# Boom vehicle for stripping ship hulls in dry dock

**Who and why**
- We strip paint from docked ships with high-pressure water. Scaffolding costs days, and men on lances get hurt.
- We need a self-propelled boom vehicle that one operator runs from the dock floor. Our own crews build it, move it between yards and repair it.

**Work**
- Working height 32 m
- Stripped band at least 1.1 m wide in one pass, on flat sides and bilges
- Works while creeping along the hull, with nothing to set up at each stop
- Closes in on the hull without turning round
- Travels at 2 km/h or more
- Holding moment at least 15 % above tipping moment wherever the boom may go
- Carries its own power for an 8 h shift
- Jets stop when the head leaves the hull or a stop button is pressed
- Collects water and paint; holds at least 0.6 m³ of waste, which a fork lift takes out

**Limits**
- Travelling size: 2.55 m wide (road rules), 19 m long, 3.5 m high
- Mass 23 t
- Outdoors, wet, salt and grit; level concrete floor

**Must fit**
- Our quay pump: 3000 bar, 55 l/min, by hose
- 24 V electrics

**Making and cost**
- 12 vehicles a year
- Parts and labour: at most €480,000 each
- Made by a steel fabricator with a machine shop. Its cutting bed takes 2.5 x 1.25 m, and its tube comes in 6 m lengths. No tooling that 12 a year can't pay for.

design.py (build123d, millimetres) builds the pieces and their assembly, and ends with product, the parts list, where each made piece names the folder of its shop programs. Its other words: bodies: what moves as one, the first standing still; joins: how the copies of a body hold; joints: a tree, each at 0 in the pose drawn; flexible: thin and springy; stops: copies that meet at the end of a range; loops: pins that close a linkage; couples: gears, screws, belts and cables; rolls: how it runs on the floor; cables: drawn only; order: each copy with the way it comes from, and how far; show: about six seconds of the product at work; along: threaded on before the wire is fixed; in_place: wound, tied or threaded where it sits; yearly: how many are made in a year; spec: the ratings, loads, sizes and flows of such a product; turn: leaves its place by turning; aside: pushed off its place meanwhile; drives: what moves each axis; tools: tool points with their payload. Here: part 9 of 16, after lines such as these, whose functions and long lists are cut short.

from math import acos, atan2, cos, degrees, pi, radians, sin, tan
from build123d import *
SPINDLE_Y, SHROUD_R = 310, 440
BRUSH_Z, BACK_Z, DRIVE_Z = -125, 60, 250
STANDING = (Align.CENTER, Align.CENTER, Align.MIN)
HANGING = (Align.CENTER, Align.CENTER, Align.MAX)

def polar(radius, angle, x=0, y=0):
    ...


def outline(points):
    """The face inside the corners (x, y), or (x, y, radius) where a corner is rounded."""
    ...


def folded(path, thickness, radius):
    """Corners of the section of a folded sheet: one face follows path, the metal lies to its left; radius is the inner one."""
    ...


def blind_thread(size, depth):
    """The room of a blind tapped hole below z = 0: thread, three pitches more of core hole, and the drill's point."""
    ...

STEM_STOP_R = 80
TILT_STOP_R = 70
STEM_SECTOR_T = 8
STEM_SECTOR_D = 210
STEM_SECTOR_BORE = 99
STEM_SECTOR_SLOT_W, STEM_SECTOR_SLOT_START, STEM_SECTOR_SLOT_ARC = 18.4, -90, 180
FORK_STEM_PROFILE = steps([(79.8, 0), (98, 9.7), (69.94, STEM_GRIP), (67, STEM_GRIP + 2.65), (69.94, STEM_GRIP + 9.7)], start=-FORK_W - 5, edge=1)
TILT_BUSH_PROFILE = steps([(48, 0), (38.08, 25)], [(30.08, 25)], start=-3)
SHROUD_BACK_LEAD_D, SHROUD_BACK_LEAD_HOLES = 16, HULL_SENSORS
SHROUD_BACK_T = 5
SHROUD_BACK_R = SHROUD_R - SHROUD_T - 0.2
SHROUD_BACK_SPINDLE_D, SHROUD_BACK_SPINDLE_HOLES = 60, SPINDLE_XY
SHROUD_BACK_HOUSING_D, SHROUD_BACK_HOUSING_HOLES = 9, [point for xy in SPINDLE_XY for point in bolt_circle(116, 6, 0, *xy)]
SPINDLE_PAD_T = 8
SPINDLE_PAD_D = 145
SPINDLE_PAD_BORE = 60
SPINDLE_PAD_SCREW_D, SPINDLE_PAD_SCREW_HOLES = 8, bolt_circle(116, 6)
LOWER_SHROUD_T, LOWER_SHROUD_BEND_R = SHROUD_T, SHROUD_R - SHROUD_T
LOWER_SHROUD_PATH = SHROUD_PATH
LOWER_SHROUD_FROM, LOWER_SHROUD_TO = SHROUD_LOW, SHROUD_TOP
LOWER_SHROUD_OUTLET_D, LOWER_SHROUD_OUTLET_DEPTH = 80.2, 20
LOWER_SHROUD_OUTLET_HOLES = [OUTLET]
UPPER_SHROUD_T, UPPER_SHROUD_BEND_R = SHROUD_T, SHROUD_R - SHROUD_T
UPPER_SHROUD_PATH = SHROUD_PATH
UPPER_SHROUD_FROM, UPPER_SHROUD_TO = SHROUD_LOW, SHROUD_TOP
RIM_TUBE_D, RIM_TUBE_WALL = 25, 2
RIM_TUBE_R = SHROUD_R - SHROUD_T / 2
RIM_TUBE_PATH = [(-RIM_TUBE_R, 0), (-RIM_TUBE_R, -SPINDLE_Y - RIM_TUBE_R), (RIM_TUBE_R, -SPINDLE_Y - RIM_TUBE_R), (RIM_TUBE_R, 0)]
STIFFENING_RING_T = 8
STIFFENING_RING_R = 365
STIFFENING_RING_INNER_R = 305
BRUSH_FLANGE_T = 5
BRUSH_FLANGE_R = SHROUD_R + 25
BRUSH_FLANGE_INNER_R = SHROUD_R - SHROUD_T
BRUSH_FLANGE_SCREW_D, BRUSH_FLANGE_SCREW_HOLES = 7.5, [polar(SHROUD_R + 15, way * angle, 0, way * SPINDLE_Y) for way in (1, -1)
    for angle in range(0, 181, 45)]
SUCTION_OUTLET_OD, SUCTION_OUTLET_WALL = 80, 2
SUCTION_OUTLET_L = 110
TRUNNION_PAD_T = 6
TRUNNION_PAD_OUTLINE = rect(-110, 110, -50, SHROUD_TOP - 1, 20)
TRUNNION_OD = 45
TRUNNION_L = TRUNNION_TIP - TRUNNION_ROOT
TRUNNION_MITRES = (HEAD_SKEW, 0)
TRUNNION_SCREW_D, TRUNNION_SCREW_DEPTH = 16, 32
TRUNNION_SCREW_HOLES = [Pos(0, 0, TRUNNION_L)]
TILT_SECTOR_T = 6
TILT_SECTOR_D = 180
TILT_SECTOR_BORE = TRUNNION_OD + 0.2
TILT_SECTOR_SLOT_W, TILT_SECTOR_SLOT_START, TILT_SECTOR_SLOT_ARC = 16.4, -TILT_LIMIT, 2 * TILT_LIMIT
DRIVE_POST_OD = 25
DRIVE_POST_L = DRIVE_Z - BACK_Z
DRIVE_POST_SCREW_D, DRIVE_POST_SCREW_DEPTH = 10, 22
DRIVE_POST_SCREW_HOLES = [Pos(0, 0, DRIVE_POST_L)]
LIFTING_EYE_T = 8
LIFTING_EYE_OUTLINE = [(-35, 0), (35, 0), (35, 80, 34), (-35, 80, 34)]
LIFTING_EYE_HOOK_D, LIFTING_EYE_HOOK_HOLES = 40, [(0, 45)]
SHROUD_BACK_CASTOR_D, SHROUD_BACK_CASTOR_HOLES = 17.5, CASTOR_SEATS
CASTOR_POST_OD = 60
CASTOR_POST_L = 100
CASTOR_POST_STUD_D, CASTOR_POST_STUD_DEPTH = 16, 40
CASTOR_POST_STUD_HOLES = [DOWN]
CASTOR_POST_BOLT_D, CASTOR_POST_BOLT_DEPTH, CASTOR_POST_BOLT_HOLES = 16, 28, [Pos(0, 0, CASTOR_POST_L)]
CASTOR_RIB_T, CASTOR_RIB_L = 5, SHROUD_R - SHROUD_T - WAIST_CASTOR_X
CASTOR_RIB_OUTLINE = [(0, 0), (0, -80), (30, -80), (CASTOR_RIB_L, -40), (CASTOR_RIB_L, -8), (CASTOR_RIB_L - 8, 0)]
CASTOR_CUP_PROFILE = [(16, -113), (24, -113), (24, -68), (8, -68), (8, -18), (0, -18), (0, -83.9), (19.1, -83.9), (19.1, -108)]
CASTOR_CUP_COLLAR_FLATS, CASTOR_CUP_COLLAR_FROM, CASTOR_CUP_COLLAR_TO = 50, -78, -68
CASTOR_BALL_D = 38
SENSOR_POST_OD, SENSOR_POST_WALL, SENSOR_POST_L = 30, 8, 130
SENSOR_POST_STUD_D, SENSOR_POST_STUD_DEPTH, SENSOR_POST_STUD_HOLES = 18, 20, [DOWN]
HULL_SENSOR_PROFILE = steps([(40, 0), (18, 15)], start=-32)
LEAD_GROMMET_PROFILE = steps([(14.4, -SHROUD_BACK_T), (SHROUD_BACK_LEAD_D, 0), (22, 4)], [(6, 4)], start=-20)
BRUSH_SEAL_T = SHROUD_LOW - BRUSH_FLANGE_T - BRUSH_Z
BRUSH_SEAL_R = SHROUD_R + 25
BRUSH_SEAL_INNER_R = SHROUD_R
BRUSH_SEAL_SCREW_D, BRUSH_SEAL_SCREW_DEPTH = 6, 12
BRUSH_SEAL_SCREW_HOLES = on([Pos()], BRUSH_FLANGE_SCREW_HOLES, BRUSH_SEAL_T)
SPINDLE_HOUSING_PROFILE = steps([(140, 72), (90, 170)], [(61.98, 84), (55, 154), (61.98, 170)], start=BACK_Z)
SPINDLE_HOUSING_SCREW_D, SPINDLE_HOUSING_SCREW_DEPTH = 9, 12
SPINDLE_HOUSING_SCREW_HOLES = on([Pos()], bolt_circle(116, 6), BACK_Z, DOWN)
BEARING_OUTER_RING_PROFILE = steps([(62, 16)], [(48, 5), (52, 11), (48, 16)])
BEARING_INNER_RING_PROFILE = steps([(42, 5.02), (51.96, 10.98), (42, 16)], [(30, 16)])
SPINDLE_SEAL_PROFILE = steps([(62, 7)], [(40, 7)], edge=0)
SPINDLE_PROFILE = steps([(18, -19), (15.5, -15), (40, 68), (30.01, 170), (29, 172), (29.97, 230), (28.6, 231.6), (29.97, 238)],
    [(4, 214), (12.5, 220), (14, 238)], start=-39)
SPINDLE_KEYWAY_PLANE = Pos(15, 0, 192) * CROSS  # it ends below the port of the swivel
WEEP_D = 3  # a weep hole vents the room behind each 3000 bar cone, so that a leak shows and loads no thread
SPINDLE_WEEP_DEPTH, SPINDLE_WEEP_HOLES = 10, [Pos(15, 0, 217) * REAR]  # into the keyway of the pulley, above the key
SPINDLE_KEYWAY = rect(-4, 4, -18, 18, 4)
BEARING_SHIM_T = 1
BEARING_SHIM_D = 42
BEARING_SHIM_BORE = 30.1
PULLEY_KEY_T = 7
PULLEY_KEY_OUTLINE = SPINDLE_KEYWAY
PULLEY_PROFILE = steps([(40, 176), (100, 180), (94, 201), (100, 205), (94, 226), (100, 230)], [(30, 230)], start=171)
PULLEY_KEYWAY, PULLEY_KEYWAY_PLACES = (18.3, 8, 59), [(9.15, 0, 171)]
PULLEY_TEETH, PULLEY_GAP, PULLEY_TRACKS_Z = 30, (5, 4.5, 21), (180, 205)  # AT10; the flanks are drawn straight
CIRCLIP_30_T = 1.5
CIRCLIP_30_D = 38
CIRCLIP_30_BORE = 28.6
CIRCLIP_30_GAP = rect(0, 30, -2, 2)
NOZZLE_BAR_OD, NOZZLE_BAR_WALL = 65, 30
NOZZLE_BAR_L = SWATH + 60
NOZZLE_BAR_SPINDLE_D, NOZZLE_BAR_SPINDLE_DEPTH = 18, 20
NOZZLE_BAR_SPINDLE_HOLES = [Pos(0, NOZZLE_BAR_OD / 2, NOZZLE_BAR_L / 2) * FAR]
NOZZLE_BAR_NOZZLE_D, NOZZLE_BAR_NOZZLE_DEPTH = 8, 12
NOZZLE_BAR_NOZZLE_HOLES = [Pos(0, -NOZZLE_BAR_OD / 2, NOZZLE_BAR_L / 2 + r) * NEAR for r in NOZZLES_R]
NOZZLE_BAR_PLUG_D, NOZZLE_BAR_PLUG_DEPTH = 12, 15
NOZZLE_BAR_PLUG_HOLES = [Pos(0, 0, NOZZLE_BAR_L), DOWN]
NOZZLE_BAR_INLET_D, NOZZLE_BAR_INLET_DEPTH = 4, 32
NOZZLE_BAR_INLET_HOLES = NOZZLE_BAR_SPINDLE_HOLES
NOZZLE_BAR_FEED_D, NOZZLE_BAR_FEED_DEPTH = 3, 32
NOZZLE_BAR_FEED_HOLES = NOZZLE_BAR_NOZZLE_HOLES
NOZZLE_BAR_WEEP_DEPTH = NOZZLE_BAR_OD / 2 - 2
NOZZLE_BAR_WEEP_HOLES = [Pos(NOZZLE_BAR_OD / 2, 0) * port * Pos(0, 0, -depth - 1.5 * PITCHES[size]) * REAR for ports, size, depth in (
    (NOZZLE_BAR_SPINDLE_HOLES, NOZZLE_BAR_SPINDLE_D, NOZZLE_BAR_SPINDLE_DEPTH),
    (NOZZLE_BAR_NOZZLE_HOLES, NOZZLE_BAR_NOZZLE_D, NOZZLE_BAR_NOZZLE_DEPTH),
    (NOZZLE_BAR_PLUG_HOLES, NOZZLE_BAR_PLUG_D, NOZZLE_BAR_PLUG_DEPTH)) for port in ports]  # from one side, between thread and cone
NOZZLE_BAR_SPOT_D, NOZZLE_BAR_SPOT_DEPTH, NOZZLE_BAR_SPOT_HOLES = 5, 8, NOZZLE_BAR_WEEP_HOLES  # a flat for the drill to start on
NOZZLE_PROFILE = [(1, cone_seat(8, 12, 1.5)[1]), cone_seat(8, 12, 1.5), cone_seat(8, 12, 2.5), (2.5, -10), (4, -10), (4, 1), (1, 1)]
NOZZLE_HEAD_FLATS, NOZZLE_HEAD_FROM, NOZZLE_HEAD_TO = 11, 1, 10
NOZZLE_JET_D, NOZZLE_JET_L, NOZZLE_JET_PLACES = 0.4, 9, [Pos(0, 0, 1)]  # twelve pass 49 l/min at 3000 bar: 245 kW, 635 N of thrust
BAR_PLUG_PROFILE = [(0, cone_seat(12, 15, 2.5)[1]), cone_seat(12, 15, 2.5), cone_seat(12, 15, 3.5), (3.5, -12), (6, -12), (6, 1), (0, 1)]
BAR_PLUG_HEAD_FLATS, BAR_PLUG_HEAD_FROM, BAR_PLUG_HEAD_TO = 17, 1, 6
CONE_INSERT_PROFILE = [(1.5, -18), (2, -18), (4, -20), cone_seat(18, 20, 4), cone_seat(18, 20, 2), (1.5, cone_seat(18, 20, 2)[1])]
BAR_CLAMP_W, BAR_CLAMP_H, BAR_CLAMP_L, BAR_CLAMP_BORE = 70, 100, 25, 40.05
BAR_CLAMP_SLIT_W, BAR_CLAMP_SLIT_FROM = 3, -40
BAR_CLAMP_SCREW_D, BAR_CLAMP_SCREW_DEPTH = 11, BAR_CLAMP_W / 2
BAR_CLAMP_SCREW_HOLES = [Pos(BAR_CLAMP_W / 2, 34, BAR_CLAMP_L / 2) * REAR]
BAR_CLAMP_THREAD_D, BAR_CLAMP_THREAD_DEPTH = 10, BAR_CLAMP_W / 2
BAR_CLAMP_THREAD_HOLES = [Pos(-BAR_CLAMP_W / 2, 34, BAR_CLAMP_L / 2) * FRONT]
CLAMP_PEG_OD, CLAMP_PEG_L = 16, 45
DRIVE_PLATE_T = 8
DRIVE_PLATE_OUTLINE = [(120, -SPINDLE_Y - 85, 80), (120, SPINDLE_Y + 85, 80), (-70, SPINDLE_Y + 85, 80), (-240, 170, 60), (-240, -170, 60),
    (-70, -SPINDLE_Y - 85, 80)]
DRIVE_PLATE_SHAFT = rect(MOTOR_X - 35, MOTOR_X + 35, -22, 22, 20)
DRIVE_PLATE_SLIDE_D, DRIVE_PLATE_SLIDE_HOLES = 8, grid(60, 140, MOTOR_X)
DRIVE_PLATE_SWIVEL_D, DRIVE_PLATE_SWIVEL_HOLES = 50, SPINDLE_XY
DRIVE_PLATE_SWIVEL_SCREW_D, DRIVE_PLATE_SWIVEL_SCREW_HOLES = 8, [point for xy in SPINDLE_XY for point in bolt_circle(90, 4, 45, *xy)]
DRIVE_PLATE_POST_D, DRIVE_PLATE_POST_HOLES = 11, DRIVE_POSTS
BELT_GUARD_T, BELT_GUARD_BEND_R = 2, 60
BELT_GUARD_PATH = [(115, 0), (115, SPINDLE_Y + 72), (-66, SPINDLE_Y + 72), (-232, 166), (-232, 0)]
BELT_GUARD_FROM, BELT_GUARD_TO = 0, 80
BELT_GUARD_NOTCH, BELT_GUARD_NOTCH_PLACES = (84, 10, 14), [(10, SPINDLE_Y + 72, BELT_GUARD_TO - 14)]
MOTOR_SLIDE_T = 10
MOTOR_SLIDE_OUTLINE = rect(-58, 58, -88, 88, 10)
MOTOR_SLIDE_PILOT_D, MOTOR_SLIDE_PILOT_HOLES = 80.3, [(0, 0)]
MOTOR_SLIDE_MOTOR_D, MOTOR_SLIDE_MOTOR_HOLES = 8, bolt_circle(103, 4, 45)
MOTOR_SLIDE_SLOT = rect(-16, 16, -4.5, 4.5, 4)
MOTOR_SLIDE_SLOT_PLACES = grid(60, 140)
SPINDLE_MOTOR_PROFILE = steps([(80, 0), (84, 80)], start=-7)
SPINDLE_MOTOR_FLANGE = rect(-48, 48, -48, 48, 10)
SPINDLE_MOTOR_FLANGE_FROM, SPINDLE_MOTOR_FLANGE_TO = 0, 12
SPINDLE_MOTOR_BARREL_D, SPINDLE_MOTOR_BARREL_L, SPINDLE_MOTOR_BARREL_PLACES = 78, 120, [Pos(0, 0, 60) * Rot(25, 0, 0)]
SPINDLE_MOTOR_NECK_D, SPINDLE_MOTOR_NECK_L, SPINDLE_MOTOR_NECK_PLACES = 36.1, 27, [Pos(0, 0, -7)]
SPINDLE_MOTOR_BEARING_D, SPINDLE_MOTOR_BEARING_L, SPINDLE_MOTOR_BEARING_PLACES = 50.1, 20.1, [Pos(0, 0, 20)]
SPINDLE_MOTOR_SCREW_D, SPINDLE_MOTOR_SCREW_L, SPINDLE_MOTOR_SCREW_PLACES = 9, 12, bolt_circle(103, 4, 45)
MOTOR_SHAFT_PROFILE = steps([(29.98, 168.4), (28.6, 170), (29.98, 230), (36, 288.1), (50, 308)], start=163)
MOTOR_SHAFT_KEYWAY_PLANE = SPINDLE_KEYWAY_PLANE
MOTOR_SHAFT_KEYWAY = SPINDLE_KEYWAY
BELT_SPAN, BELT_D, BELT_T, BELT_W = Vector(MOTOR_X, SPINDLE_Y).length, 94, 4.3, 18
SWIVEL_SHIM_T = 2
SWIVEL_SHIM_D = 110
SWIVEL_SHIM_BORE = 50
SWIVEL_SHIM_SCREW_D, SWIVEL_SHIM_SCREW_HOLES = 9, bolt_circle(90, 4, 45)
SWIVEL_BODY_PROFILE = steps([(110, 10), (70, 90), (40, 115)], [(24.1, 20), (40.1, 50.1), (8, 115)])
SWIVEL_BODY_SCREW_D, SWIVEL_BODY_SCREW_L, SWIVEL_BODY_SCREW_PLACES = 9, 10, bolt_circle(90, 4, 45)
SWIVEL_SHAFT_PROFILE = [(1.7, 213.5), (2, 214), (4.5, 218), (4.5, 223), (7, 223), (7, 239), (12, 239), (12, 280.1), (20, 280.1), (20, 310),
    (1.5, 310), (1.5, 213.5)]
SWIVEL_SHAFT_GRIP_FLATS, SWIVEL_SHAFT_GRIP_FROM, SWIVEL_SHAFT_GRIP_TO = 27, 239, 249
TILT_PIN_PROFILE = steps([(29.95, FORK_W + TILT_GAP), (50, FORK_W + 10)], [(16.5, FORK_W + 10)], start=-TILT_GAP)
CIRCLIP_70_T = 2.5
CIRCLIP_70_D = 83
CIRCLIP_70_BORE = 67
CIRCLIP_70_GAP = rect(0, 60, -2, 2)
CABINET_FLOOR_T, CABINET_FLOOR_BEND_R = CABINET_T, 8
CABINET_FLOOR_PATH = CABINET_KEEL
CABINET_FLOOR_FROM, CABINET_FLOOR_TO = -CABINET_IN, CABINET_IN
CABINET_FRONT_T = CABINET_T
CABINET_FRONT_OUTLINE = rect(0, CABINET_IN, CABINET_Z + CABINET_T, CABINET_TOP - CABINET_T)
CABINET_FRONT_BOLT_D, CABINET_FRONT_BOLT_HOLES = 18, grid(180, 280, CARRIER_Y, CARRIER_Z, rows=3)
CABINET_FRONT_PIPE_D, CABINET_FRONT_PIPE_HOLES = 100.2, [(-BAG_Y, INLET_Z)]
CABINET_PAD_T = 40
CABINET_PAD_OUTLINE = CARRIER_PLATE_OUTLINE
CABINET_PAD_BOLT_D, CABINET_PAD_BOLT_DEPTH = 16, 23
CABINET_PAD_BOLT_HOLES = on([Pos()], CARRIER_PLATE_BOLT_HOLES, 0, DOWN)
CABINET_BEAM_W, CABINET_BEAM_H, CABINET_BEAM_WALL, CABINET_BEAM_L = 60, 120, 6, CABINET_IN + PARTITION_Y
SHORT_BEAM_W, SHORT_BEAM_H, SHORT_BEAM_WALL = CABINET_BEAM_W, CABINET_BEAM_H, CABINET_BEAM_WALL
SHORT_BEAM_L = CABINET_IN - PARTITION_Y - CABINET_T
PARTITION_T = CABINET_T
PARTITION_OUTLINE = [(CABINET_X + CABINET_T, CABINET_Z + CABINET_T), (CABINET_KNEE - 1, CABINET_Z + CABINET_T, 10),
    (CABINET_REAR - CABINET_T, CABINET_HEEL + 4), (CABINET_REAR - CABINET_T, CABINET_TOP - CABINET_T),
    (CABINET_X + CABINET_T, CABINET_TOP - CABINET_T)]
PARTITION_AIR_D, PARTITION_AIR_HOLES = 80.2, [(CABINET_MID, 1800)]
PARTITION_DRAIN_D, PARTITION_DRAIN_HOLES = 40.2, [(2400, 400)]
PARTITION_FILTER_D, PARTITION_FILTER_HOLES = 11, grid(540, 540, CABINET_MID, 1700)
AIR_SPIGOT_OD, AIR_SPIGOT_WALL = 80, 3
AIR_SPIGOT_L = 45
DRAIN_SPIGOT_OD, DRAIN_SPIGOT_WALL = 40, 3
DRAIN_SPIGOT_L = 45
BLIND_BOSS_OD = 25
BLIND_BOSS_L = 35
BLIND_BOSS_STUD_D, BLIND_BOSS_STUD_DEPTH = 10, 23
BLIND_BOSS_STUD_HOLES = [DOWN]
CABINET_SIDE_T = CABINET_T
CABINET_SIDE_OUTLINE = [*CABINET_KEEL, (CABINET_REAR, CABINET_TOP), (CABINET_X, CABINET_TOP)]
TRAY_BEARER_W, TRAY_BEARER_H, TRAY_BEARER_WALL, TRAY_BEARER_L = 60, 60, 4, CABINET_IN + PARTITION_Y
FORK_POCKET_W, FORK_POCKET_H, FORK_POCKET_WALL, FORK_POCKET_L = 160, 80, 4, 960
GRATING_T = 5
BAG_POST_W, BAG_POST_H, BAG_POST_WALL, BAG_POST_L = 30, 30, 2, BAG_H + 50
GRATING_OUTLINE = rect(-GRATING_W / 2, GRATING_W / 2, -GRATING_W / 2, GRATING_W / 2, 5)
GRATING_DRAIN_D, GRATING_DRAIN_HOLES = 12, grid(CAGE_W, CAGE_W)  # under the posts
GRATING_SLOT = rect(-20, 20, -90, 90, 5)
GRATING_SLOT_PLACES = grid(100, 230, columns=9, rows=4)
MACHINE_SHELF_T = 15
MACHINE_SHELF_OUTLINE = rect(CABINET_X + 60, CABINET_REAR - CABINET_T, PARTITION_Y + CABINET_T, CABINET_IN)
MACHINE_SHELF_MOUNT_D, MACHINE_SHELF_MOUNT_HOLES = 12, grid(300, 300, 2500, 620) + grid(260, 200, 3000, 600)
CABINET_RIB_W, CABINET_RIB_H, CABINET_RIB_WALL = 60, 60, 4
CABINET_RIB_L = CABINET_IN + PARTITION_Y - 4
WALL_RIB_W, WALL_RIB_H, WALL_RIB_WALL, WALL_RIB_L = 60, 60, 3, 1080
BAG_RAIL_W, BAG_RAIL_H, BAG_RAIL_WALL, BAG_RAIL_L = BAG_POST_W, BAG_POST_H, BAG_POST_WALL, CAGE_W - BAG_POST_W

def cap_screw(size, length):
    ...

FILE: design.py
def make_stem_sector():
    """A screw head on the arm runs in its slot and ends the roll."""
    with BuildPart() as part:
        with BuildSketch():
            Circle(STEM_SECTOR_D / 2)
            Circle(STEM_SECTOR_BORE / 2, mode=Mode.SUBTRACT)
            SlotArc(Edge.make_three_point_arc(*(polar(STEM_STOP_R, STEM_SECTOR_SLOT_START + STEM_SECTOR_SLOT_ARC * k / 2) for k in range(3))), STEM_SECTOR_SLOT_W, mode=Mode.SUBTRACT)
        extrude(amount=STEM_SECTOR_T)
    return part.part


def make_fork_stem():
    """With a DIN 471 groove."""
    with BuildPart() as part:
        with BuildSketch(Plane.XZ):
            add(outline(FORK_STEM_PROFILE))
        revolve(axis=Axis.Z)
    return part.part


def make_tilt_bush():
    """Flanged bush; its bore closes to size as it is pressed in."""
    with BuildPart() as part:
        with BuildSketch(Plane.XZ):
            add(outline(TILT_BUSH_PROFILE))
        revolve(axis=Axis.Z)
    return part.part


def make_shroud_back():
    with BuildPart() as part:
        with BuildSketch():
            SlotCenterToCenter(2 * SPINDLE_Y, 2 * SHROUD_BACK_R, rotation=90)
            with Locations(*SHROUD_BACK_SPINDLE_HOLES):
                Circle(SHROUD_BACK_SPINDLE_D / 2, mode=Mode.SUBTRACT)
            with Locations(*SHROUD_BACK_HOUSING_HOLES):
                Circle(SHROUD_BACK_HOUSING_D / 2, mode=Mode.SUBTRACT)
            with Locations(*SHROUD_BACK_LEAD_HOLES):
                Circle(SHROUD_BACK_LEAD_D / 2, mode=Mode.SUBTRACT)
            with Locations(*SHROUD_BACK_CASTOR_HOLES):
                Circle(SHROUD_BACK_CASTOR_D / 2, mode=Mode.SUBTRACT)
        extrude(amount=SHROUD_BACK_T)
    return part.part


def make_spindle_pad():
    """Takes the threads under the back of the shroud."""
    with BuildPart() as part:
        with BuildSketch():
            Circle(SPINDLE_PAD_D / 2)
            Circle(SPINDLE_PAD_BORE / 2, mode=Mode.SUBTRACT)
            with Locations(*SPINDLE_PAD_SCREW_HOLES):
                Circle(SPINDLE_PAD_SCREW_D / 2, mode=Mode.SUBTRACT)
        extrude(amount=SPINDLE_PAD_T)
    return part.part


def make_lower_shroud():
    with BuildPart() as part:
        with BuildSketch(Plane.XY.offset(LOWER_SHROUD_FROM)):
            add(outline(folded(LOWER_SHROUD_PATH, LOWER_SHROUD_T, LOWER_SHROUD_BEND_R)))
        extrude(amount=LOWER_SHROUD_TO - LOWER_SHROUD_FROM)
        with Locations(*LOWER_SHROUD_OUTLET_HOLES):
            Cylinder(LOWER_SHROUD_OUTLET_D / 2, LOWER_SHROUD_OUTLET_DEPTH, align=HANGING, mode=Mode.SUBTRACT)
    return part.part


def make_upper_shroud():
    with BuildPart() as part:
        with BuildSketch(Plane.XY.offset(UPPER_SHROUD_FROM)):
            add(outline(folded(UPPER_SHROUD_PATH, UPPER_SHROUD_T, UPPER_SHROUD_BEND_R)))
        extrude(amount=UPPER_SHROUD_TO - UPPER_SHROUD_FROM)
    return part.part


def make_rim_tube():
    """Half of the bumper round the back of the shroud."""
    with BuildPart() as part:
        with BuildLine() as line:
            Line((-RIM_TUBE_R, 0), (-RIM_TUBE_R, -SPINDLE_Y))
            CenterArc((0, -SPINDLE_Y), RIM_TUBE_R, 180, 180)
            Line((RIM_TUBE_R, -SPINDLE_Y), (RIM_TUBE_R, 0))
        with BuildSketch(Plane(RIM_TUBE_PATH[0], z_dir=(0, -1, 0))):
            Circle(RIM_TUBE_D / 2)
            Circle(RIM_TUBE_D / 2 - RIM_TUBE_WALL, mode=Mode.SUBTRACT)
        sweep(path=line.wire())
    return part.part


def make_stiffening_ring():
    with BuildPart() as part:
        with BuildSketch():
            SlotCenterToCenter(2 * SPINDLE_Y, 2 * STIFFENING_RING_R, rotation=90)
            SlotCenterToCenter(2 * SPINDLE_Y, 2 * STIFFENING_RING_INNER_R, rotation=90, mode=Mode.SUBTRACT)
        extrude(amount=STIFFENING_RING_T)
    return part.part


def make_brush_flange():
    with BuildPart() as part:
        with BuildSketch():
            SlotCenterToCenter(2 * SPINDLE_Y, 2 * BRUSH_FLANGE_R, rotation=90)
            SlotCenterToCenter(2 * SPINDLE_Y, 2 * BRUSH_FLANGE_INNER_R, rotation=90, mode=Mode.SUBTRACT)
            with Locations(*BRUSH_FLANGE_SCREW_HOLES):
                Circle(BRUSH_FLANGE_SCREW_D / 2, mode=Mode.SUBTRACT)
        extrude(amount=BRUSH_FLANGE_T)
    return part.part


def make_suction_outlet():
    with BuildPart() as part:
        with BuildSketch():
            Circle(SUCTION_OUTLET_OD / 2)
            Circle(SUCTION_OUTLET_OD / 2 - SUCTION_OUTLET_WALL, mode=Mode.SUBTRACT)
        extrude(amount=SUCTION_OUTLET_L)
    return part.part


def make_trunnion_pad():
    with BuildPart() as part:
        with BuildSketch():
            add(outline(TRUNNION_PAD_OUTLINE))
        extrude(amount=TRUNNION_PAD_T)
    return part.part


def make_trunnion():
    with BuildPart() as part:
        with BuildSketch(Plane.XY.offset(-TRUNNION_L)):
            Circle(TRUNNION_OD / 2)
        extrude(amount=3 * TRUNNION_L)
        split(bisect_by=Plane(Rot(0, -TRUNNION_MITRES[0], 0)), keep=Keep.TOP)
        split(bisect_by=Plane(Pos(0, 0, TRUNNION_L) * Rot(0, -TRUNNION_MITRES[1], 0)), keep=Keep.BOTTOM)
        with Locations(*TRUNNION_SCREW_HOLES):
            add(blind_thread(TRUNNION_SCREW_D, TRUNNION_SCREW_DEPTH), mode=Mode.SUBTRACT)
    return part.part


def make_tilt_sector():
    """A screw head on the fork runs in its slot and ends the tilt."""
    with BuildPart() as part:
        with BuildSketch():
            Circle(TILT_SECTOR_D / 2)
            Circle(TILT_SECTOR_BORE / 2, mode=Mode.SUBTRACT)
            SlotArc(Edge.make_three_point_arc(*(polar(TILT_STOP_R, TILT_SECTOR_SLOT_START + TILT_SECTOR_SLOT_ARC * k / 2) for k in range(3))), TILT_SECTOR_SLOT_W, mode=Mode.SUBTRACT)
        extrude(amount=TILT_SECTOR_T)
    return part.part


def make_drive_post():
    with BuildPart() as part:
        with BuildSketch():
            Circle(DRIVE_POST_OD / 2)
        extrude(amount=DRIVE_POST_L)
        with Locations(*DRIVE_POST_SCREW_HOLES):
            add(blind_thread(DRIVE_POST_SCREW_D, DRIVE_POST_SCREW_DEPTH), mode=Mode.SUBTRACT)
    return part.part


def make_lifting_eye():
    with BuildPart() as part:
        with BuildSketch():
            add(outline(LIFTING_EYE_OUTLINE))
            with Locations(*LIFTING_EYE_HOOK_HOLES):
                Circle(LIFTING_EYE_HOOK_D / 2, mode=Mode.SUBTRACT)
        extrude(amount=LIFTING_EYE_T)
    return part.part


def make_castor_post():
    """A bolt through the back of the shroud sets it in its place, where it is welded."""
    with BuildPart() as part:
        with BuildSketch():
            Circle(CASTOR_POST_OD / 2)
        extrude(amount=CASTOR_POST_L)
        with Locations(*CASTOR_POST_STUD_HOLES):
            add(blind_thread(CASTOR_POST_STUD_D, CASTOR_POST_STUD_DEPTH), mode=Mode.SUBTRACT)
        with Locations(*CASTOR_POST_BOLT_HOLES):
            add(blind_thread(CASTOR_POST_BOLT_D, CASTOR_POST_BOLT_DEPTH), mode=Mode.SUBTRACT)
    return part.part


def make_castor_rib():
    """Two stay each castor post of the waist from the wall of the shroud."""
    with BuildPart() as part:
        with BuildSketch():
            add(outline(CASTOR_RIB_OUTLINE))
        extrude(amount=CASTOR_RIB_T)
    return part.part


def make_sensor_post():
    with BuildPart() as part:
        with BuildSketch():
            Circle(SENSOR_POST_OD / 2)
            Circle(SENSOR_POST_OD / 2 - SENSOR_POST_WALL, mode=Mode.SUBTRACT)
        extrude(amount=SENSOR_POST_L)
        with Locations(*SENSOR_POST_STUD_HOLES):
            add(blind_thread(SENSOR_POST_STUD_D, SENSOR_POST_STUD_DEPTH), mode=Mode.SUBTRACT)
    return part.part


def make_hull_sensor():
    """The dump valve passes water only while both sense steel within 30 of their faces."""
    with BuildPart() as part:
        with BuildSketch(Plane.XZ):
            add(outline(HULL_SENSOR_PROFILE))
        revolve(axis=Axis.Z)
    return part.part


def make_lead_grommet():
    with BuildPart() as part:
        with BuildSketch(Plane.XZ):
            add(outline(LEAD_GROMMET_PROFILE))
        revolve(axis=Axis.Z)
    return part.part


def make_castor_cup():
    """Screwed in or out to set the stand-off of the nozzles."""
    with BuildPart() as part:
        with BuildSketch(Plane.XZ):
            add(outline(CASTOR_CUP_PROFILE))
        revolve(axis=Axis.Z)
        with BuildSketch(Plane.XY.offset(CASTOR_CUP_COLLAR_FROM)):
            RegularPolygon(CASTOR_CUP_COLLAR_FLATS / 2, 6, major_radius=False)
        extrude(amount=CASTOR_CUP_COLLAR_TO - CASTOR_CUP_COLLAR_FROM)
        with Locations((0, 0, BRUSH_Z + 3 + CASTOR_BALL_D / 2)):
            Sphere(CASTOR_BALL_D / 2 + 0.05, mode=Mode.SUBTRACT)
    return part.part


def make_castor_ball():
    with BuildPart() as part:
        Sphere(CASTOR_BALL_D / 2)
    return part.part


def make_brush_seal():
    with BuildPart() as part:
        with BuildSketch():
            SlotCenterToCenter(2 * SPINDLE_Y, 2 * BRUSH_SEAL_R, rotation=90)
            SlotCenterToCenter(2 * SPINDLE_Y, 2 * BRUSH_SEAL_INNER_R, rotation=90, mode=Mode.SUBTRACT)
        extrude(amount=BRUSH_SEAL_T)
        with Locations(*BRUSH_SEAL_SCREW_HOLES):
            Cylinder(BRUSH_SEAL_SCREW_D / 2, BRUSH_SEAL_SCREW_DEPTH, align=HANGING, mode=Mode.SUBTRACT)
    return part.part


def make_spindle_housing():
    with BuildPart() as part:
        with BuildSketch(Plane.XZ):
            add(outline(SPINDLE_HOUSING_PROFILE))
        revolve(axis=Axis.Z)
        with Locations(*SPINDLE_HOUSING_SCREW_HOLES):
            Cylinder(SPINDLE_HOUSING_SCREW_D / 2, SPINDLE_HOUSING_SCREW_DEPTH, align=HANGING, mode=Mode.SUBTRACT)
    return part.part


def make_bearing_outer_ring():
    with BuildPart() as part:
        with BuildSketch(Plane.XZ):
            add(outline(BEARING_OUTER_RING_PROFILE))
        revolve(axis=Axis.Z)
    return part.part


def make_bearing_inner_ring():
    with BuildPart() as part:
        with BuildSketch(Plane.XZ):
            add(outline(BEARING_INNER_RING_PROFILE))
        revolve(axis=Axis.Z)
    return part.part


def make_spindle_seal():
    with BuildPart() as part:
        with BuildSketch(Plane.XZ):
            add(outline(SPINDLE_SEAL_PROFILE))
        revolve(axis=Axis.Z)
    return part.part


def make_spindle():
    """From gun-drilled bar; hardened and tempered."""
    with BuildPart() as part:
        with BuildSketch(Plane.XZ):
            add(outline(SPINDLE_PROFILE))
        revolve(axis=Axis.Z)
        with BuildSketch(Plane(SPINDLE_KEYWAY_PLANE)):
            add(outline(SPINDLE_KEYWAY))
        extrude(amount=4, both=True, mode=Mode.SUBTRACT)
        with Locations(*SPINDLE_WEEP_HOLES):
            Cylinder(WEEP_D / 2, SPINDLE_WEEP_DEPTH, align=HANGING, mode=Mode.SUBTRACT)
    return part.part


def make_bearing_shim():
    """Chosen to preload the pair of bearings."""
    with BuildPart() as part:
        with BuildSketch():
            Circle(BEARING_SHIM_D / 2)
            Circle(BEARING_SHIM_BORE / 2, mode=Mode.SUBTRACT)
        extrude(amount=BEARING_SHIM_T)
    return part.part


def make_pulley_key():
    with BuildPart() as part:
        with BuildSketch():
            add(outline(PULLEY_KEY_OUTLINE))
        extrude(amount=PULLEY_KEY_T)
    return part.part


def make_pulley():
    # Two tracks for toothed belts
    with BuildPart() as part:
        with BuildSketch(Plane.XZ):
            add(outline(PULLEY_PROFILE))
        revolve(axis=Axis.Z)
        with Locations(*PULLEY_KEYWAY_PLACES):
            Box(*PULLEY_KEYWAY, align=STANDING, mode=Mode.SUBTRACT)
        with Locations(*[(0, 0, z) for z in PULLEY_TRACKS_Z]):
            with PolarLocations(BELT_D / 2, PULLEY_TEETH):
                Box(*PULLEY_GAP, align=STANDING, mode=Mode.SUBTRACT)
    return part.part


def make_circlip_30():
    with BuildPart() as part:
        with BuildSketch():
            Circle(CIRCLIP_30_D / 2)
            Circle(CIRCLIP_30_BORE / 2, mode=Mode.SUBTRACT)
            add(outline(CIRCLIP_30_GAP), mode=Mode.SUBTRACT)
        extrude(amount=CIRCLIP_30_T)
    return part.part

def make_nozzle_bar():
    """From gun-drilled bar; hardened and tempered, and balanced with its clamp. Every port seals on its cone."""
    with BuildPart() as part:
        with BuildSketch():
            Circle(NOZZLE_BAR_OD / 2)
            Circle(NOZZLE_BAR_OD / 2 - NOZZLE_BAR_WALL, mode=Mode.SUBTRACT)
        extrude(amount=NOZZLE_BAR_L)
        with Locations(*NOZZLE_BAR_SPINDLE_HOLES):
            add(blind_thread(NOZZLE_BAR_SPINDLE_D, NOZZLE_BAR_SPINDLE_DEPTH), mode=Mode.SUBTRACT)
        with Locations(*NOZZLE_BAR_NOZZLE_HOLES):
            add(blind_thread(NOZZLE_BAR_NOZZLE_D, NOZZLE_BAR_NOZZLE_DEPTH), mode=Mode.SUBTRACT)
        with Locations(*NOZZLE_BAR_PLUG_HOLES):
            add(blind_thread(NOZZLE_BAR_PLUG_D, NOZZLE_BAR_PLUG_DEPTH), mode=Mode.SUBTRACT)
        with Locations(*NOZZLE_BAR_INLET_HOLES):
            Cylinder(NOZZLE_BAR_INLET_D / 2, NOZZLE_BAR_INLET_DEPTH, align=HANGING, mode=Mode.SUBTRACT)
        with Locations(*NOZZLE_BAR_FEED_HOLES):
            Cylinder(NOZZLE_BAR_FEED_D / 2, NOZZLE_BAR_FEED_DEPTH, align=HANGING, mode=Mode.SUBTRACT)
        with Locations(*NOZZLE_BAR_SPOT_HOLES):
            Cylinder(NOZZLE_BAR_SPOT_D / 2, NOZZLE_BAR_SPOT_DEPTH, align=HANGING, mode=Mode.SUBTRACT)
        with Locations(*NOZZLE_BAR_WEEP_HOLES):
            Cylinder(WEEP_D / 2, NOZZLE_BAR_WEEP_DEPTH, align=HANGING, mode=Mode.SUBTRACT)
    return part.part


def make_bar_clamp():
    """Slit collar, tightened on the spindle once the cone has seated. Its pegs straddle the bar, so that no torque passes the thread."""
    with BuildPart() as part:
        with BuildSketch():
            Rectangle(BAR_CLAMP_W, BAR_CLAMP_H)
            Circle(BAR_CLAMP_BORE / 2, mode=Mode.SUBTRACT)
            with Locations((0, (BAR_CLAMP_SLIT_FROM + BAR_CLAMP_H) / 2)):
                SlotCenterToCenter(BAR_CLAMP_H - BAR_CLAMP_SLIT_FROM, BAR_CLAMP_SLIT_W, rotation=90, mode=Mode.SUBTRACT)
        extrude(amount=BAR_CLAMP_L)
        with Locations(*BAR_CLAMP_SCREW_HOLES):
            Cylinder(BAR_CLAMP_SCREW_D / 2, BAR_CLAMP_SCREW_DEPTH, align=HANGING, mode=Mode.SUBTRACT)
        with Locations(*BAR_CLAMP_THREAD_HOLES):
            Cylinder(BAR_CLAMP_THREAD_D / 2, BAR_CLAMP_THREAD_DEPTH, align=HANGING, mode=Mode.SUBTRACT)
    return part.part


def make_clamp_peg():
    with BuildPart() as part:
        with BuildSketch():
            Circle(CLAMP_PEG_OD / 2)
        extrude(amount=CLAMP_PEG_L)
    return part.part


def make_cap_screw_m10x60():
    return cap_screw(10, 60)


def make_nozzle():
    with BuildPart() as part:
        with BuildSketch(Plane.XZ):
            add(outline(NOZZLE_PROFILE))
        revolve(axis=Axis.Z)
        with BuildSketch(Plane.XY.offset(NOZZLE_HEAD_FROM)):
            RegularPolygon(NOZZLE_HEAD_FLATS / 2, 6, major_radius=False)
        extrude(amount=NOZZLE_HEAD_TO - NOZZLE_HEAD_FROM)
        with Locations(*NOZZLE_JET_PLACES):
            Cylinder(NOZZLE_JET_D / 2, NOZZLE_JET_L, align=STANDING, mode=Mode.SUBTRACT)
    return part.part


def make_bar_plug():
    with BuildPart() as part:
        with BuildSketch(Plane.XZ):
            add(outline(BAR_PLUG_PROFILE))
        revolve(axis=Axis.Z)
        with BuildSketch(Plane.XY.offset(BAR_PLUG_HEAD_FROM)):
            RegularPolygon(BAR_PLUG_HEAD_FLATS / 2, 6, major_radius=False)
        extrude(amount=BAR_PLUG_HEAD_TO - BAR_PLUG_HEAD_FROM)
    return part.part


def make_cone_insert():
    with BuildPart() as part:
        with BuildSketch(Plane.XZ):
            add(outline(CONE_INSERT_PROFILE))
        revolve(axis=Axis.Z)
    return part.part


def make_drive_plate():
    with BuildPart() as part:
        with BuildSketch():
            add(outline(DRIVE_PLATE_OUTLINE))
            add(outline(DRIVE_PLATE_SHAFT), mode=Mode.SUBTRACT)
            with Locations(*DRIVE_PLATE_SLIDE_HOLES):
                Circle(DRIVE_PLATE_SLIDE_D / 2, mode=Mode.SUBTRACT)
            with Locations(*DRIVE_PLATE_SWIVEL_HOLES):
                Circle(DRIVE_PLATE_SWIVEL_D / 2, mode=Mode.SUBTRACT)
            with Locations(*DRIVE_PLATE_SWIVEL_SCREW_HOLES):
                Circle(DRIVE_PLATE_SWIVEL_SCREW_D / 2, mode=Mode.SUBTRACT)
            with Locations(*DRIVE_PLATE_POST_HOLES):
                Circle(DRIVE_PLATE_POST_D / 2, mode=Mode.SUBTRACT)
        extrude(amount=DRIVE_PLATE_T)
    return part.part


def make_belt_guard():
    """Half of the band round the belts; it fits either way up. The upper notch lets a 27 spanner onto the hexagon of the swivel."""
    with BuildPart() as part:
        with BuildSketch(Plane.XY.offset(BELT_GUARD_FROM)):
            add(outline(folded(BELT_GUARD_PATH, BELT_GUARD_T, BELT_GUARD_BEND_R)))
        extrude(amount=BELT_GUARD_TO - BELT_GUARD_FROM)
        with Locations(*BELT_GUARD_NOTCH_PLACES):
            with Locations((0, 0, 0), (0, 0, BELT_GUARD_NOTCH[2] - BELT_GUARD_TO)):
                Box(*BELT_GUARD_NOTCH, align=STANDING, mode=Mode.SUBTRACT)
    return part.part


def make_motor_slide():
    """Drawn outward in its slots, it tensions both belts. Motor seat ISO 3019-2, pilot 80."""
    with BuildPart() as part:
        with BuildSketch():
            add(outline(MOTOR_SLIDE_OUTLINE))
            with Locations(*MOTOR_SLIDE_PILOT_HOLES):
                Circle(MOTOR_SLIDE_PILOT_D / 2, mode=Mode.SUBTRACT)
            with Locations(*MOTOR_SLIDE_MOTOR_HOLES):
                Circle(MOTOR_SLIDE_MOTOR_D / 2, mode=Mode.SUBTRACT)
            with Locations(*MOTOR_SLIDE_SLOT_PLACES):
                add(outline(MOTOR_SLIDE_SLOT), mode=Mode.SUBTRACT)
        extrude(amount=MOTOR_SLIDE_T)
    return part.part


def make_spindle_motor():
    with BuildPart() as part:
        with BuildSketch(Plane.XZ):
            add(outline(SPINDLE_MOTOR_PROFILE))
        revolve(axis=Axis.Z)
        with BuildSketch(Plane.XY.offset(SPINDLE_MOTOR_FLANGE_FROM)):
            add(outline(SPINDLE_MOTOR_FLANGE))
        extrude(amount=SPINDLE_MOTOR_FLANGE_TO - SPINDLE_MOTOR_FLANGE_FROM)
        with Locations(*SPINDLE_MOTOR_BARREL_PLACES):
            Cylinder(SPINDLE_MOTOR_BARREL_D / 2, SPINDLE_MOTOR_BARREL_L, align=STANDING)
        with Locations(*SPINDLE_MOTOR_NECK_PLACES):
            Cylinder(SPINDLE_MOTOR_NECK_D / 2, SPINDLE_MOTOR_NECK_L, align=STANDING, mode=Mode.SUBTRACT)
        with Locations(*SPINDLE_MOTOR_BEARING_PLACES):
            Cylinder(SPINDLE_MOTOR_BEARING_D / 2, SPINDLE_MOTOR_BEARING_L, align=STANDING, mode=Mode.SUBTRACT)
        with Locations(*SPINDLE_MOTOR_SCREW_PLACES):
            Cylinder(SPINDLE_MOTOR_SCREW_D / 2, SPINDLE_MOTOR_SCREW_L, align=STANDING, mode=Mode.SUBTRACT)
    return part.part


def make_motor_shaft():
    with BuildPart() as part:
        with BuildSketch(Plane.XZ):
            add(outline(MOTOR_SHAFT_PROFILE))
        revolve(axis=Axis.Z)
        with BuildSketch(Plane(MOTOR_SHAFT_KEYWAY_PLANE)):
            add(outline(MOTOR_SHAFT_KEYWAY))
        extrude(amount=4, both=True, mode=Mode.SUBTRACT)
    return part.part


def make_belt():
    with BuildPart() as part:
        with BuildSketch():
            SlotCenterToCenter(BELT_SPAN, BELT_D + 2 * BELT_T)
            SlotCenterToCenter(BELT_SPAN, BELT_D, mode=Mode.SUBTRACT)
        extrude(amount=BELT_W)
    return part.part


def make_swivel_shim():
    """Peeled until the swivel stands free of end load."""
    with BuildPart() as part:
        with BuildSketch():
            Circle(SWIVEL_SHIM_D / 2)
            Circle(SWIVEL_SHIM_BORE / 2, mode=Mode.SUBTRACT)
            with Locations(*SWIVEL_SHIM_SCREW_HOLES):
                Circle(SWIVEL_SHIM_SCREW_D / 2, mode=Mode.SUBTRACT)
        extrude(amount=SWIVEL_SHIM_T)
    return part.part


def make_swivel_body():
    with BuildPart() as part:
        with BuildSketch(Plane.XZ):
            add(outline(SWIVEL_BODY_PROFILE))
        revolve(axis=Axis.Z)
        with Locations(*SWIVEL_BODY_SCREW_PLACES):
            Cylinder(SWIVEL_BODY_SCREW_D / 2, SWIVEL_BODY_SCREW_L, align=STANDING, mode=Mode.SUBTRACT)
    return part.part


def make_swivel_shaft():
    """Held by its hexagon while the spindle is turned, it draws its cone into the bore of the spindle; a leak leaves by the weep hole there."""
    with BuildPart() as part:
        with BuildSketch(Plane.XZ):
            add(outline(SWIVEL_SHAFT_PROFILE))
        revolve(axis=Axis.Z)
        with BuildSketch(Plane.XY.offset(SWIVEL_SHAFT_GRIP_FROM)):
            RegularPolygon(SWIVEL_SHAFT_GRIP_FLATS / 2, 6, major_radius=False)
        extrude(amount=SWIVEL_SHAFT_GRIP_TO - SWIVEL_SHAFT_GRIP_FROM)
    return part.part


def make_tilt_pin():
    """Sleeve that a screw clamps to the trunnion."""
    with BuildPart() as part:
        with BuildSketch(Plane.XZ):
            add(outline(TILT_PIN_PROFILE))
        revolve(axis=Axis.Z)
    return part.part


def make_circlip_70():
    with BuildPart() as part:
        with BuildSketch():
            Circle(CIRCLIP_70_D / 2)
            Circle(CIRCLIP_70_BORE / 2, mode=Mode.SUBTRACT)
            add(outline(CIRCLIP_70_GAP), mode=Mode.SUBTRACT)
        extrude(amount=CIRCLIP_70_T)
    return part.part


def make_cabinet_floor():
    with BuildPart() as part:
        with BuildSketch(Plane.XY.offset(CABINET_FLOOR_FROM)):
            add(outline(folded(CABINET_FLOOR_PATH, CABINET_FLOOR_T, CABINET_FLOOR_BEND_R)))
        extrude(amount=CABINET_FLOOR_TO - CABINET_FLOOR_FROM)
    return part.part


def make_cabinet_front():
    """Half of the front wall."""
    with BuildPart() as part:
        with BuildSketch():
            add(outline(CABINET_FRONT_OUTLINE))
            with Locations(*CABINET_FRONT_BOLT_HOLES):
                Circle(CABINET_FRONT_BOLT_D / 2, mode=Mode.SUBTRACT)
            with Locations(*CABINET_FRONT_PIPE_HOLES):
                Circle(CABINET_FRONT_PIPE_D / 2, mode=Mode.SUBTRACT)
        extrude(amount=CABINET_FRONT_T)
    return part.part


def make_cabinet_pad():
    with BuildPart() as part:
        with BuildSketch():
            add(outline(CABINET_PAD_OUTLINE))
        extrude(amount=CABINET_PAD_T)
        with Locations(*CABINET_PAD_BOLT_HOLES):
            add(blind_thread(CABINET_PAD_BOLT_D, CABINET_PAD_BOLT_DEPTH), mode=Mode.SUBTRACT)
    return part.part


def make_cabinet_beam():
    """Welded to the edge of a pad, it leads the moment of the hanging cabinet into the side and the partition."""
    with BuildPart() as part:
        with BuildSketch():
            RectangleRounded(CABINET_BEAM_W, CABINET_BEAM_H, 2 * CABINET_BEAM_WALL)
            RectangleRounded(CABINET_BEAM_W - 2 * CABINET_BEAM_WALL, CABINET_BEAM_H - 2 * CABINET_BEAM_WALL, CABINET_BEAM_WALL, mode=Mode.SUBTRACT)
        extrude(amount=CABINET_BEAM_L)
    return part.part


def make_short_beam():
    """Goes on from a cabinet beam beyond the partition, over the far pad to the far side."""
    with BuildPart() as part:
        with BuildSketch():
            RectangleRounded(SHORT_BEAM_W, SHORT_BEAM_H, 2 * SHORT_BEAM_WALL)
            RectangleRounded(SHORT_BEAM_W - 2 * SHORT_BEAM_WALL, SHORT_BEAM_H - 2 * SHORT_BEAM_WALL, SHORT_BEAM_WALL, mode=Mode.SUBTRACT)
        extrude(amount=SHORT_BEAM_L)
    return part.part


def make_partition():
    """Parts the filter chamber from the machine room."""
    with BuildPart() as part:
        with BuildSketch():
            add(outline(PARTITION_OUTLINE))
            with Locations(*PARTITION_AIR_HOLES):
                Circle(PARTITION_AIR_D / 2, mode=Mode.SUBTRACT)
            with Locations(*PARTITION_DRAIN_HOLES):
                Circle(PARTITION_DRAIN_D / 2, mode=Mode.SUBTRACT)
            with Locations(*PARTITION_FILTER_HOLES):
                Circle(PARTITION_FILTER_D / 2, mode=Mode.SUBTRACT)
        extrude(amount=PARTITION_T)
    return part.part


def make_air_spigot():
    with BuildPart() as part:
        with BuildSketch():
            Circle(AIR_SPIGOT_OD / 2)
            Circle(AIR_SPIGOT_OD / 2 - AIR_SPIGOT_WALL, mode=Mode.SUBTRACT)
        extrude(amount=AIR_SPIGOT_L)
    return part.part


def make_drain_spigot():
    with BuildPart() as part:
        with BuildSketch():
            Circle(DRAIN_SPIGOT_OD / 2)
            Circle(DRAIN_SPIGOT_OD / 2 - DRAIN_SPIGOT_WALL, mode=Mode.SUBTRACT)
        extrude(amount=DRAIN_SPIGOT_L)
    return part.part


def make_blind_boss():
    """Gives the wall a full thread without a leak."""
    with BuildPart() as part:
        with BuildSketch():
            Circle(BLIND_BOSS_OD / 2)
        extrude(amount=BLIND_BOSS_L)
        with Locations(*BLIND_BOSS_STUD_HOLES):
            add(blind_thread(BLIND_BOSS_STUD_D, BLIND_BOSS_STUD_DEPTH), mode=Mode.SUBTRACT)
    return part.part


def make_cabinet_side():
    with BuildPart() as part:
        with BuildSketch():
            add(outline(CABINET_SIDE_OUTLINE))
        extrude(amount=CABINET_SIDE_T)
    return part.part


def make_grating():
    with BuildPart() as part:
        with BuildSketch():
            add(outline(GRATING_OUTLINE))
            with Locations(*GRATING_SLOT_PLACES):
                add(outline(GRATING_SLOT), mode=Mode.SUBTRACT)
            with Locations(*GRATING_DRAIN_HOLES):
                Circle(GRATING_DRAIN_D / 2, mode=Mode.SUBTRACT)
        extrude(amount=GRATING_T)
    return part.part


def make_tray_bearer():
    with BuildPart() as part:
        with BuildSketch():
            RectangleRounded(TRAY_BEARER_W, TRAY_BEARER_H, 2 * TRAY_BEARER_WALL)
            RectangleRounded(TRAY_BEARER_W - 2 * TRAY_BEARER_WALL, TRAY_BEARER_H - 2 * TRAY_BEARER_WALL, TRAY_BEARER_WALL, mode=Mode.SUBTRACT)
        extrude(amount=TRAY_BEARER_L)
    return part.part


def make_fork_pocket():
    """Under the grating: a fork lift takes both out with the full bag."""
    with BuildPart() as part:
        with BuildSketch():
            RectangleRounded(FORK_POCKET_W, FORK_POCKET_H, 2 * FORK_POCKET_WALL)
            RectangleRounded(FORK_POCKET_W - 2 * FORK_POCKET_WALL, FORK_POCKET_H - 2 * FORK_POCKET_WALL, FORK_POCKET_WALL, mode=Mode.SUBTRACT)
        extrude(amount=FORK_POCKET_L)
    return part.part


def make_bag_post():
    """Stands on a corner of the tray; its top is the horn for a loop of the bag."""
    with BuildPart() as part:
        with BuildSketch():
            RectangleRounded(BAG_POST_W, BAG_POST_H, 2 * BAG_POST_WALL)
            RectangleRounded(BAG_POST_W - 2 * BAG_POST_WALL, BAG_POST_H - 2 * BAG_POST_WALL, BAG_POST_WALL, mode=Mode.SUBTRACT)
        extrude(amount=BAG_POST_L)
    return part.part


def make_bag_rail():
    """The upper four bear the loops of the bag; the lower four keep it from bulging against the walls."""
    with BuildPart() as part:
        with BuildSketch():
            RectangleRounded(BAG_RAIL_W, BAG_RAIL_H, 2 * BAG_RAIL_WALL)
            RectangleRounded(BAG_RAIL_W - 2 * BAG_RAIL_WALL, BAG_RAIL_H - 2 * BAG_RAIL_WALL, BAG_RAIL_WALL, mode=Mode.SUBTRACT)
        extrude(amount=BAG_RAIL_L)
    return part.part


def make_machine_shelf():
    with BuildPart() as part:
        with BuildSketch():
            add(outline(MACHINE_SHELF_OUTLINE))
            with Locations(*MACHINE_SHELF_MOUNT_HOLES):
                Circle(MACHINE_SHELF_MOUNT_D / 2, mode=Mode.SUBTRACT)
        extrude(amount=MACHINE_SHELF_T)
    return part.part


def make_cabinet_rib():
    """Halves the span of the front wall under vacuum."""
    with BuildPart() as part:
        with BuildSketch():
            RectangleRounded(CABINET_RIB_W, CABINET_RIB_H, 2 * CABINET_RIB_WALL)
            RectangleRounded(CABINET_RIB_W - 2 * CABINET_RIB_WALL, CABINET_RIB_H - 2 * CABINET_RIB_WALL, CABINET_RIB_WALL, mode=Mode.SUBTRACT)
        extrude(amount=CABINET_RIB_L)
    return part.part


def make_wall_rib():
    """Side, partition, lid and door bear the 80 mbar at which the relief valve of the blower opens."""
    with BuildPart() as part:
        with BuildSketch():
            RectangleRounded(WALL_RIB_W, WALL_RIB_H, 2 * WALL_RIB_WALL)
            RectangleRounded(WALL_RIB_W - 2 * WALL_RIB_WALL, WALL_RIB_H - 2 * WALL_RIB_WALL, WALL_RIB_WALL, mode=Mode.SUBTRACT)
        extrude(amount=WALL_RIB_L)
    return part.part
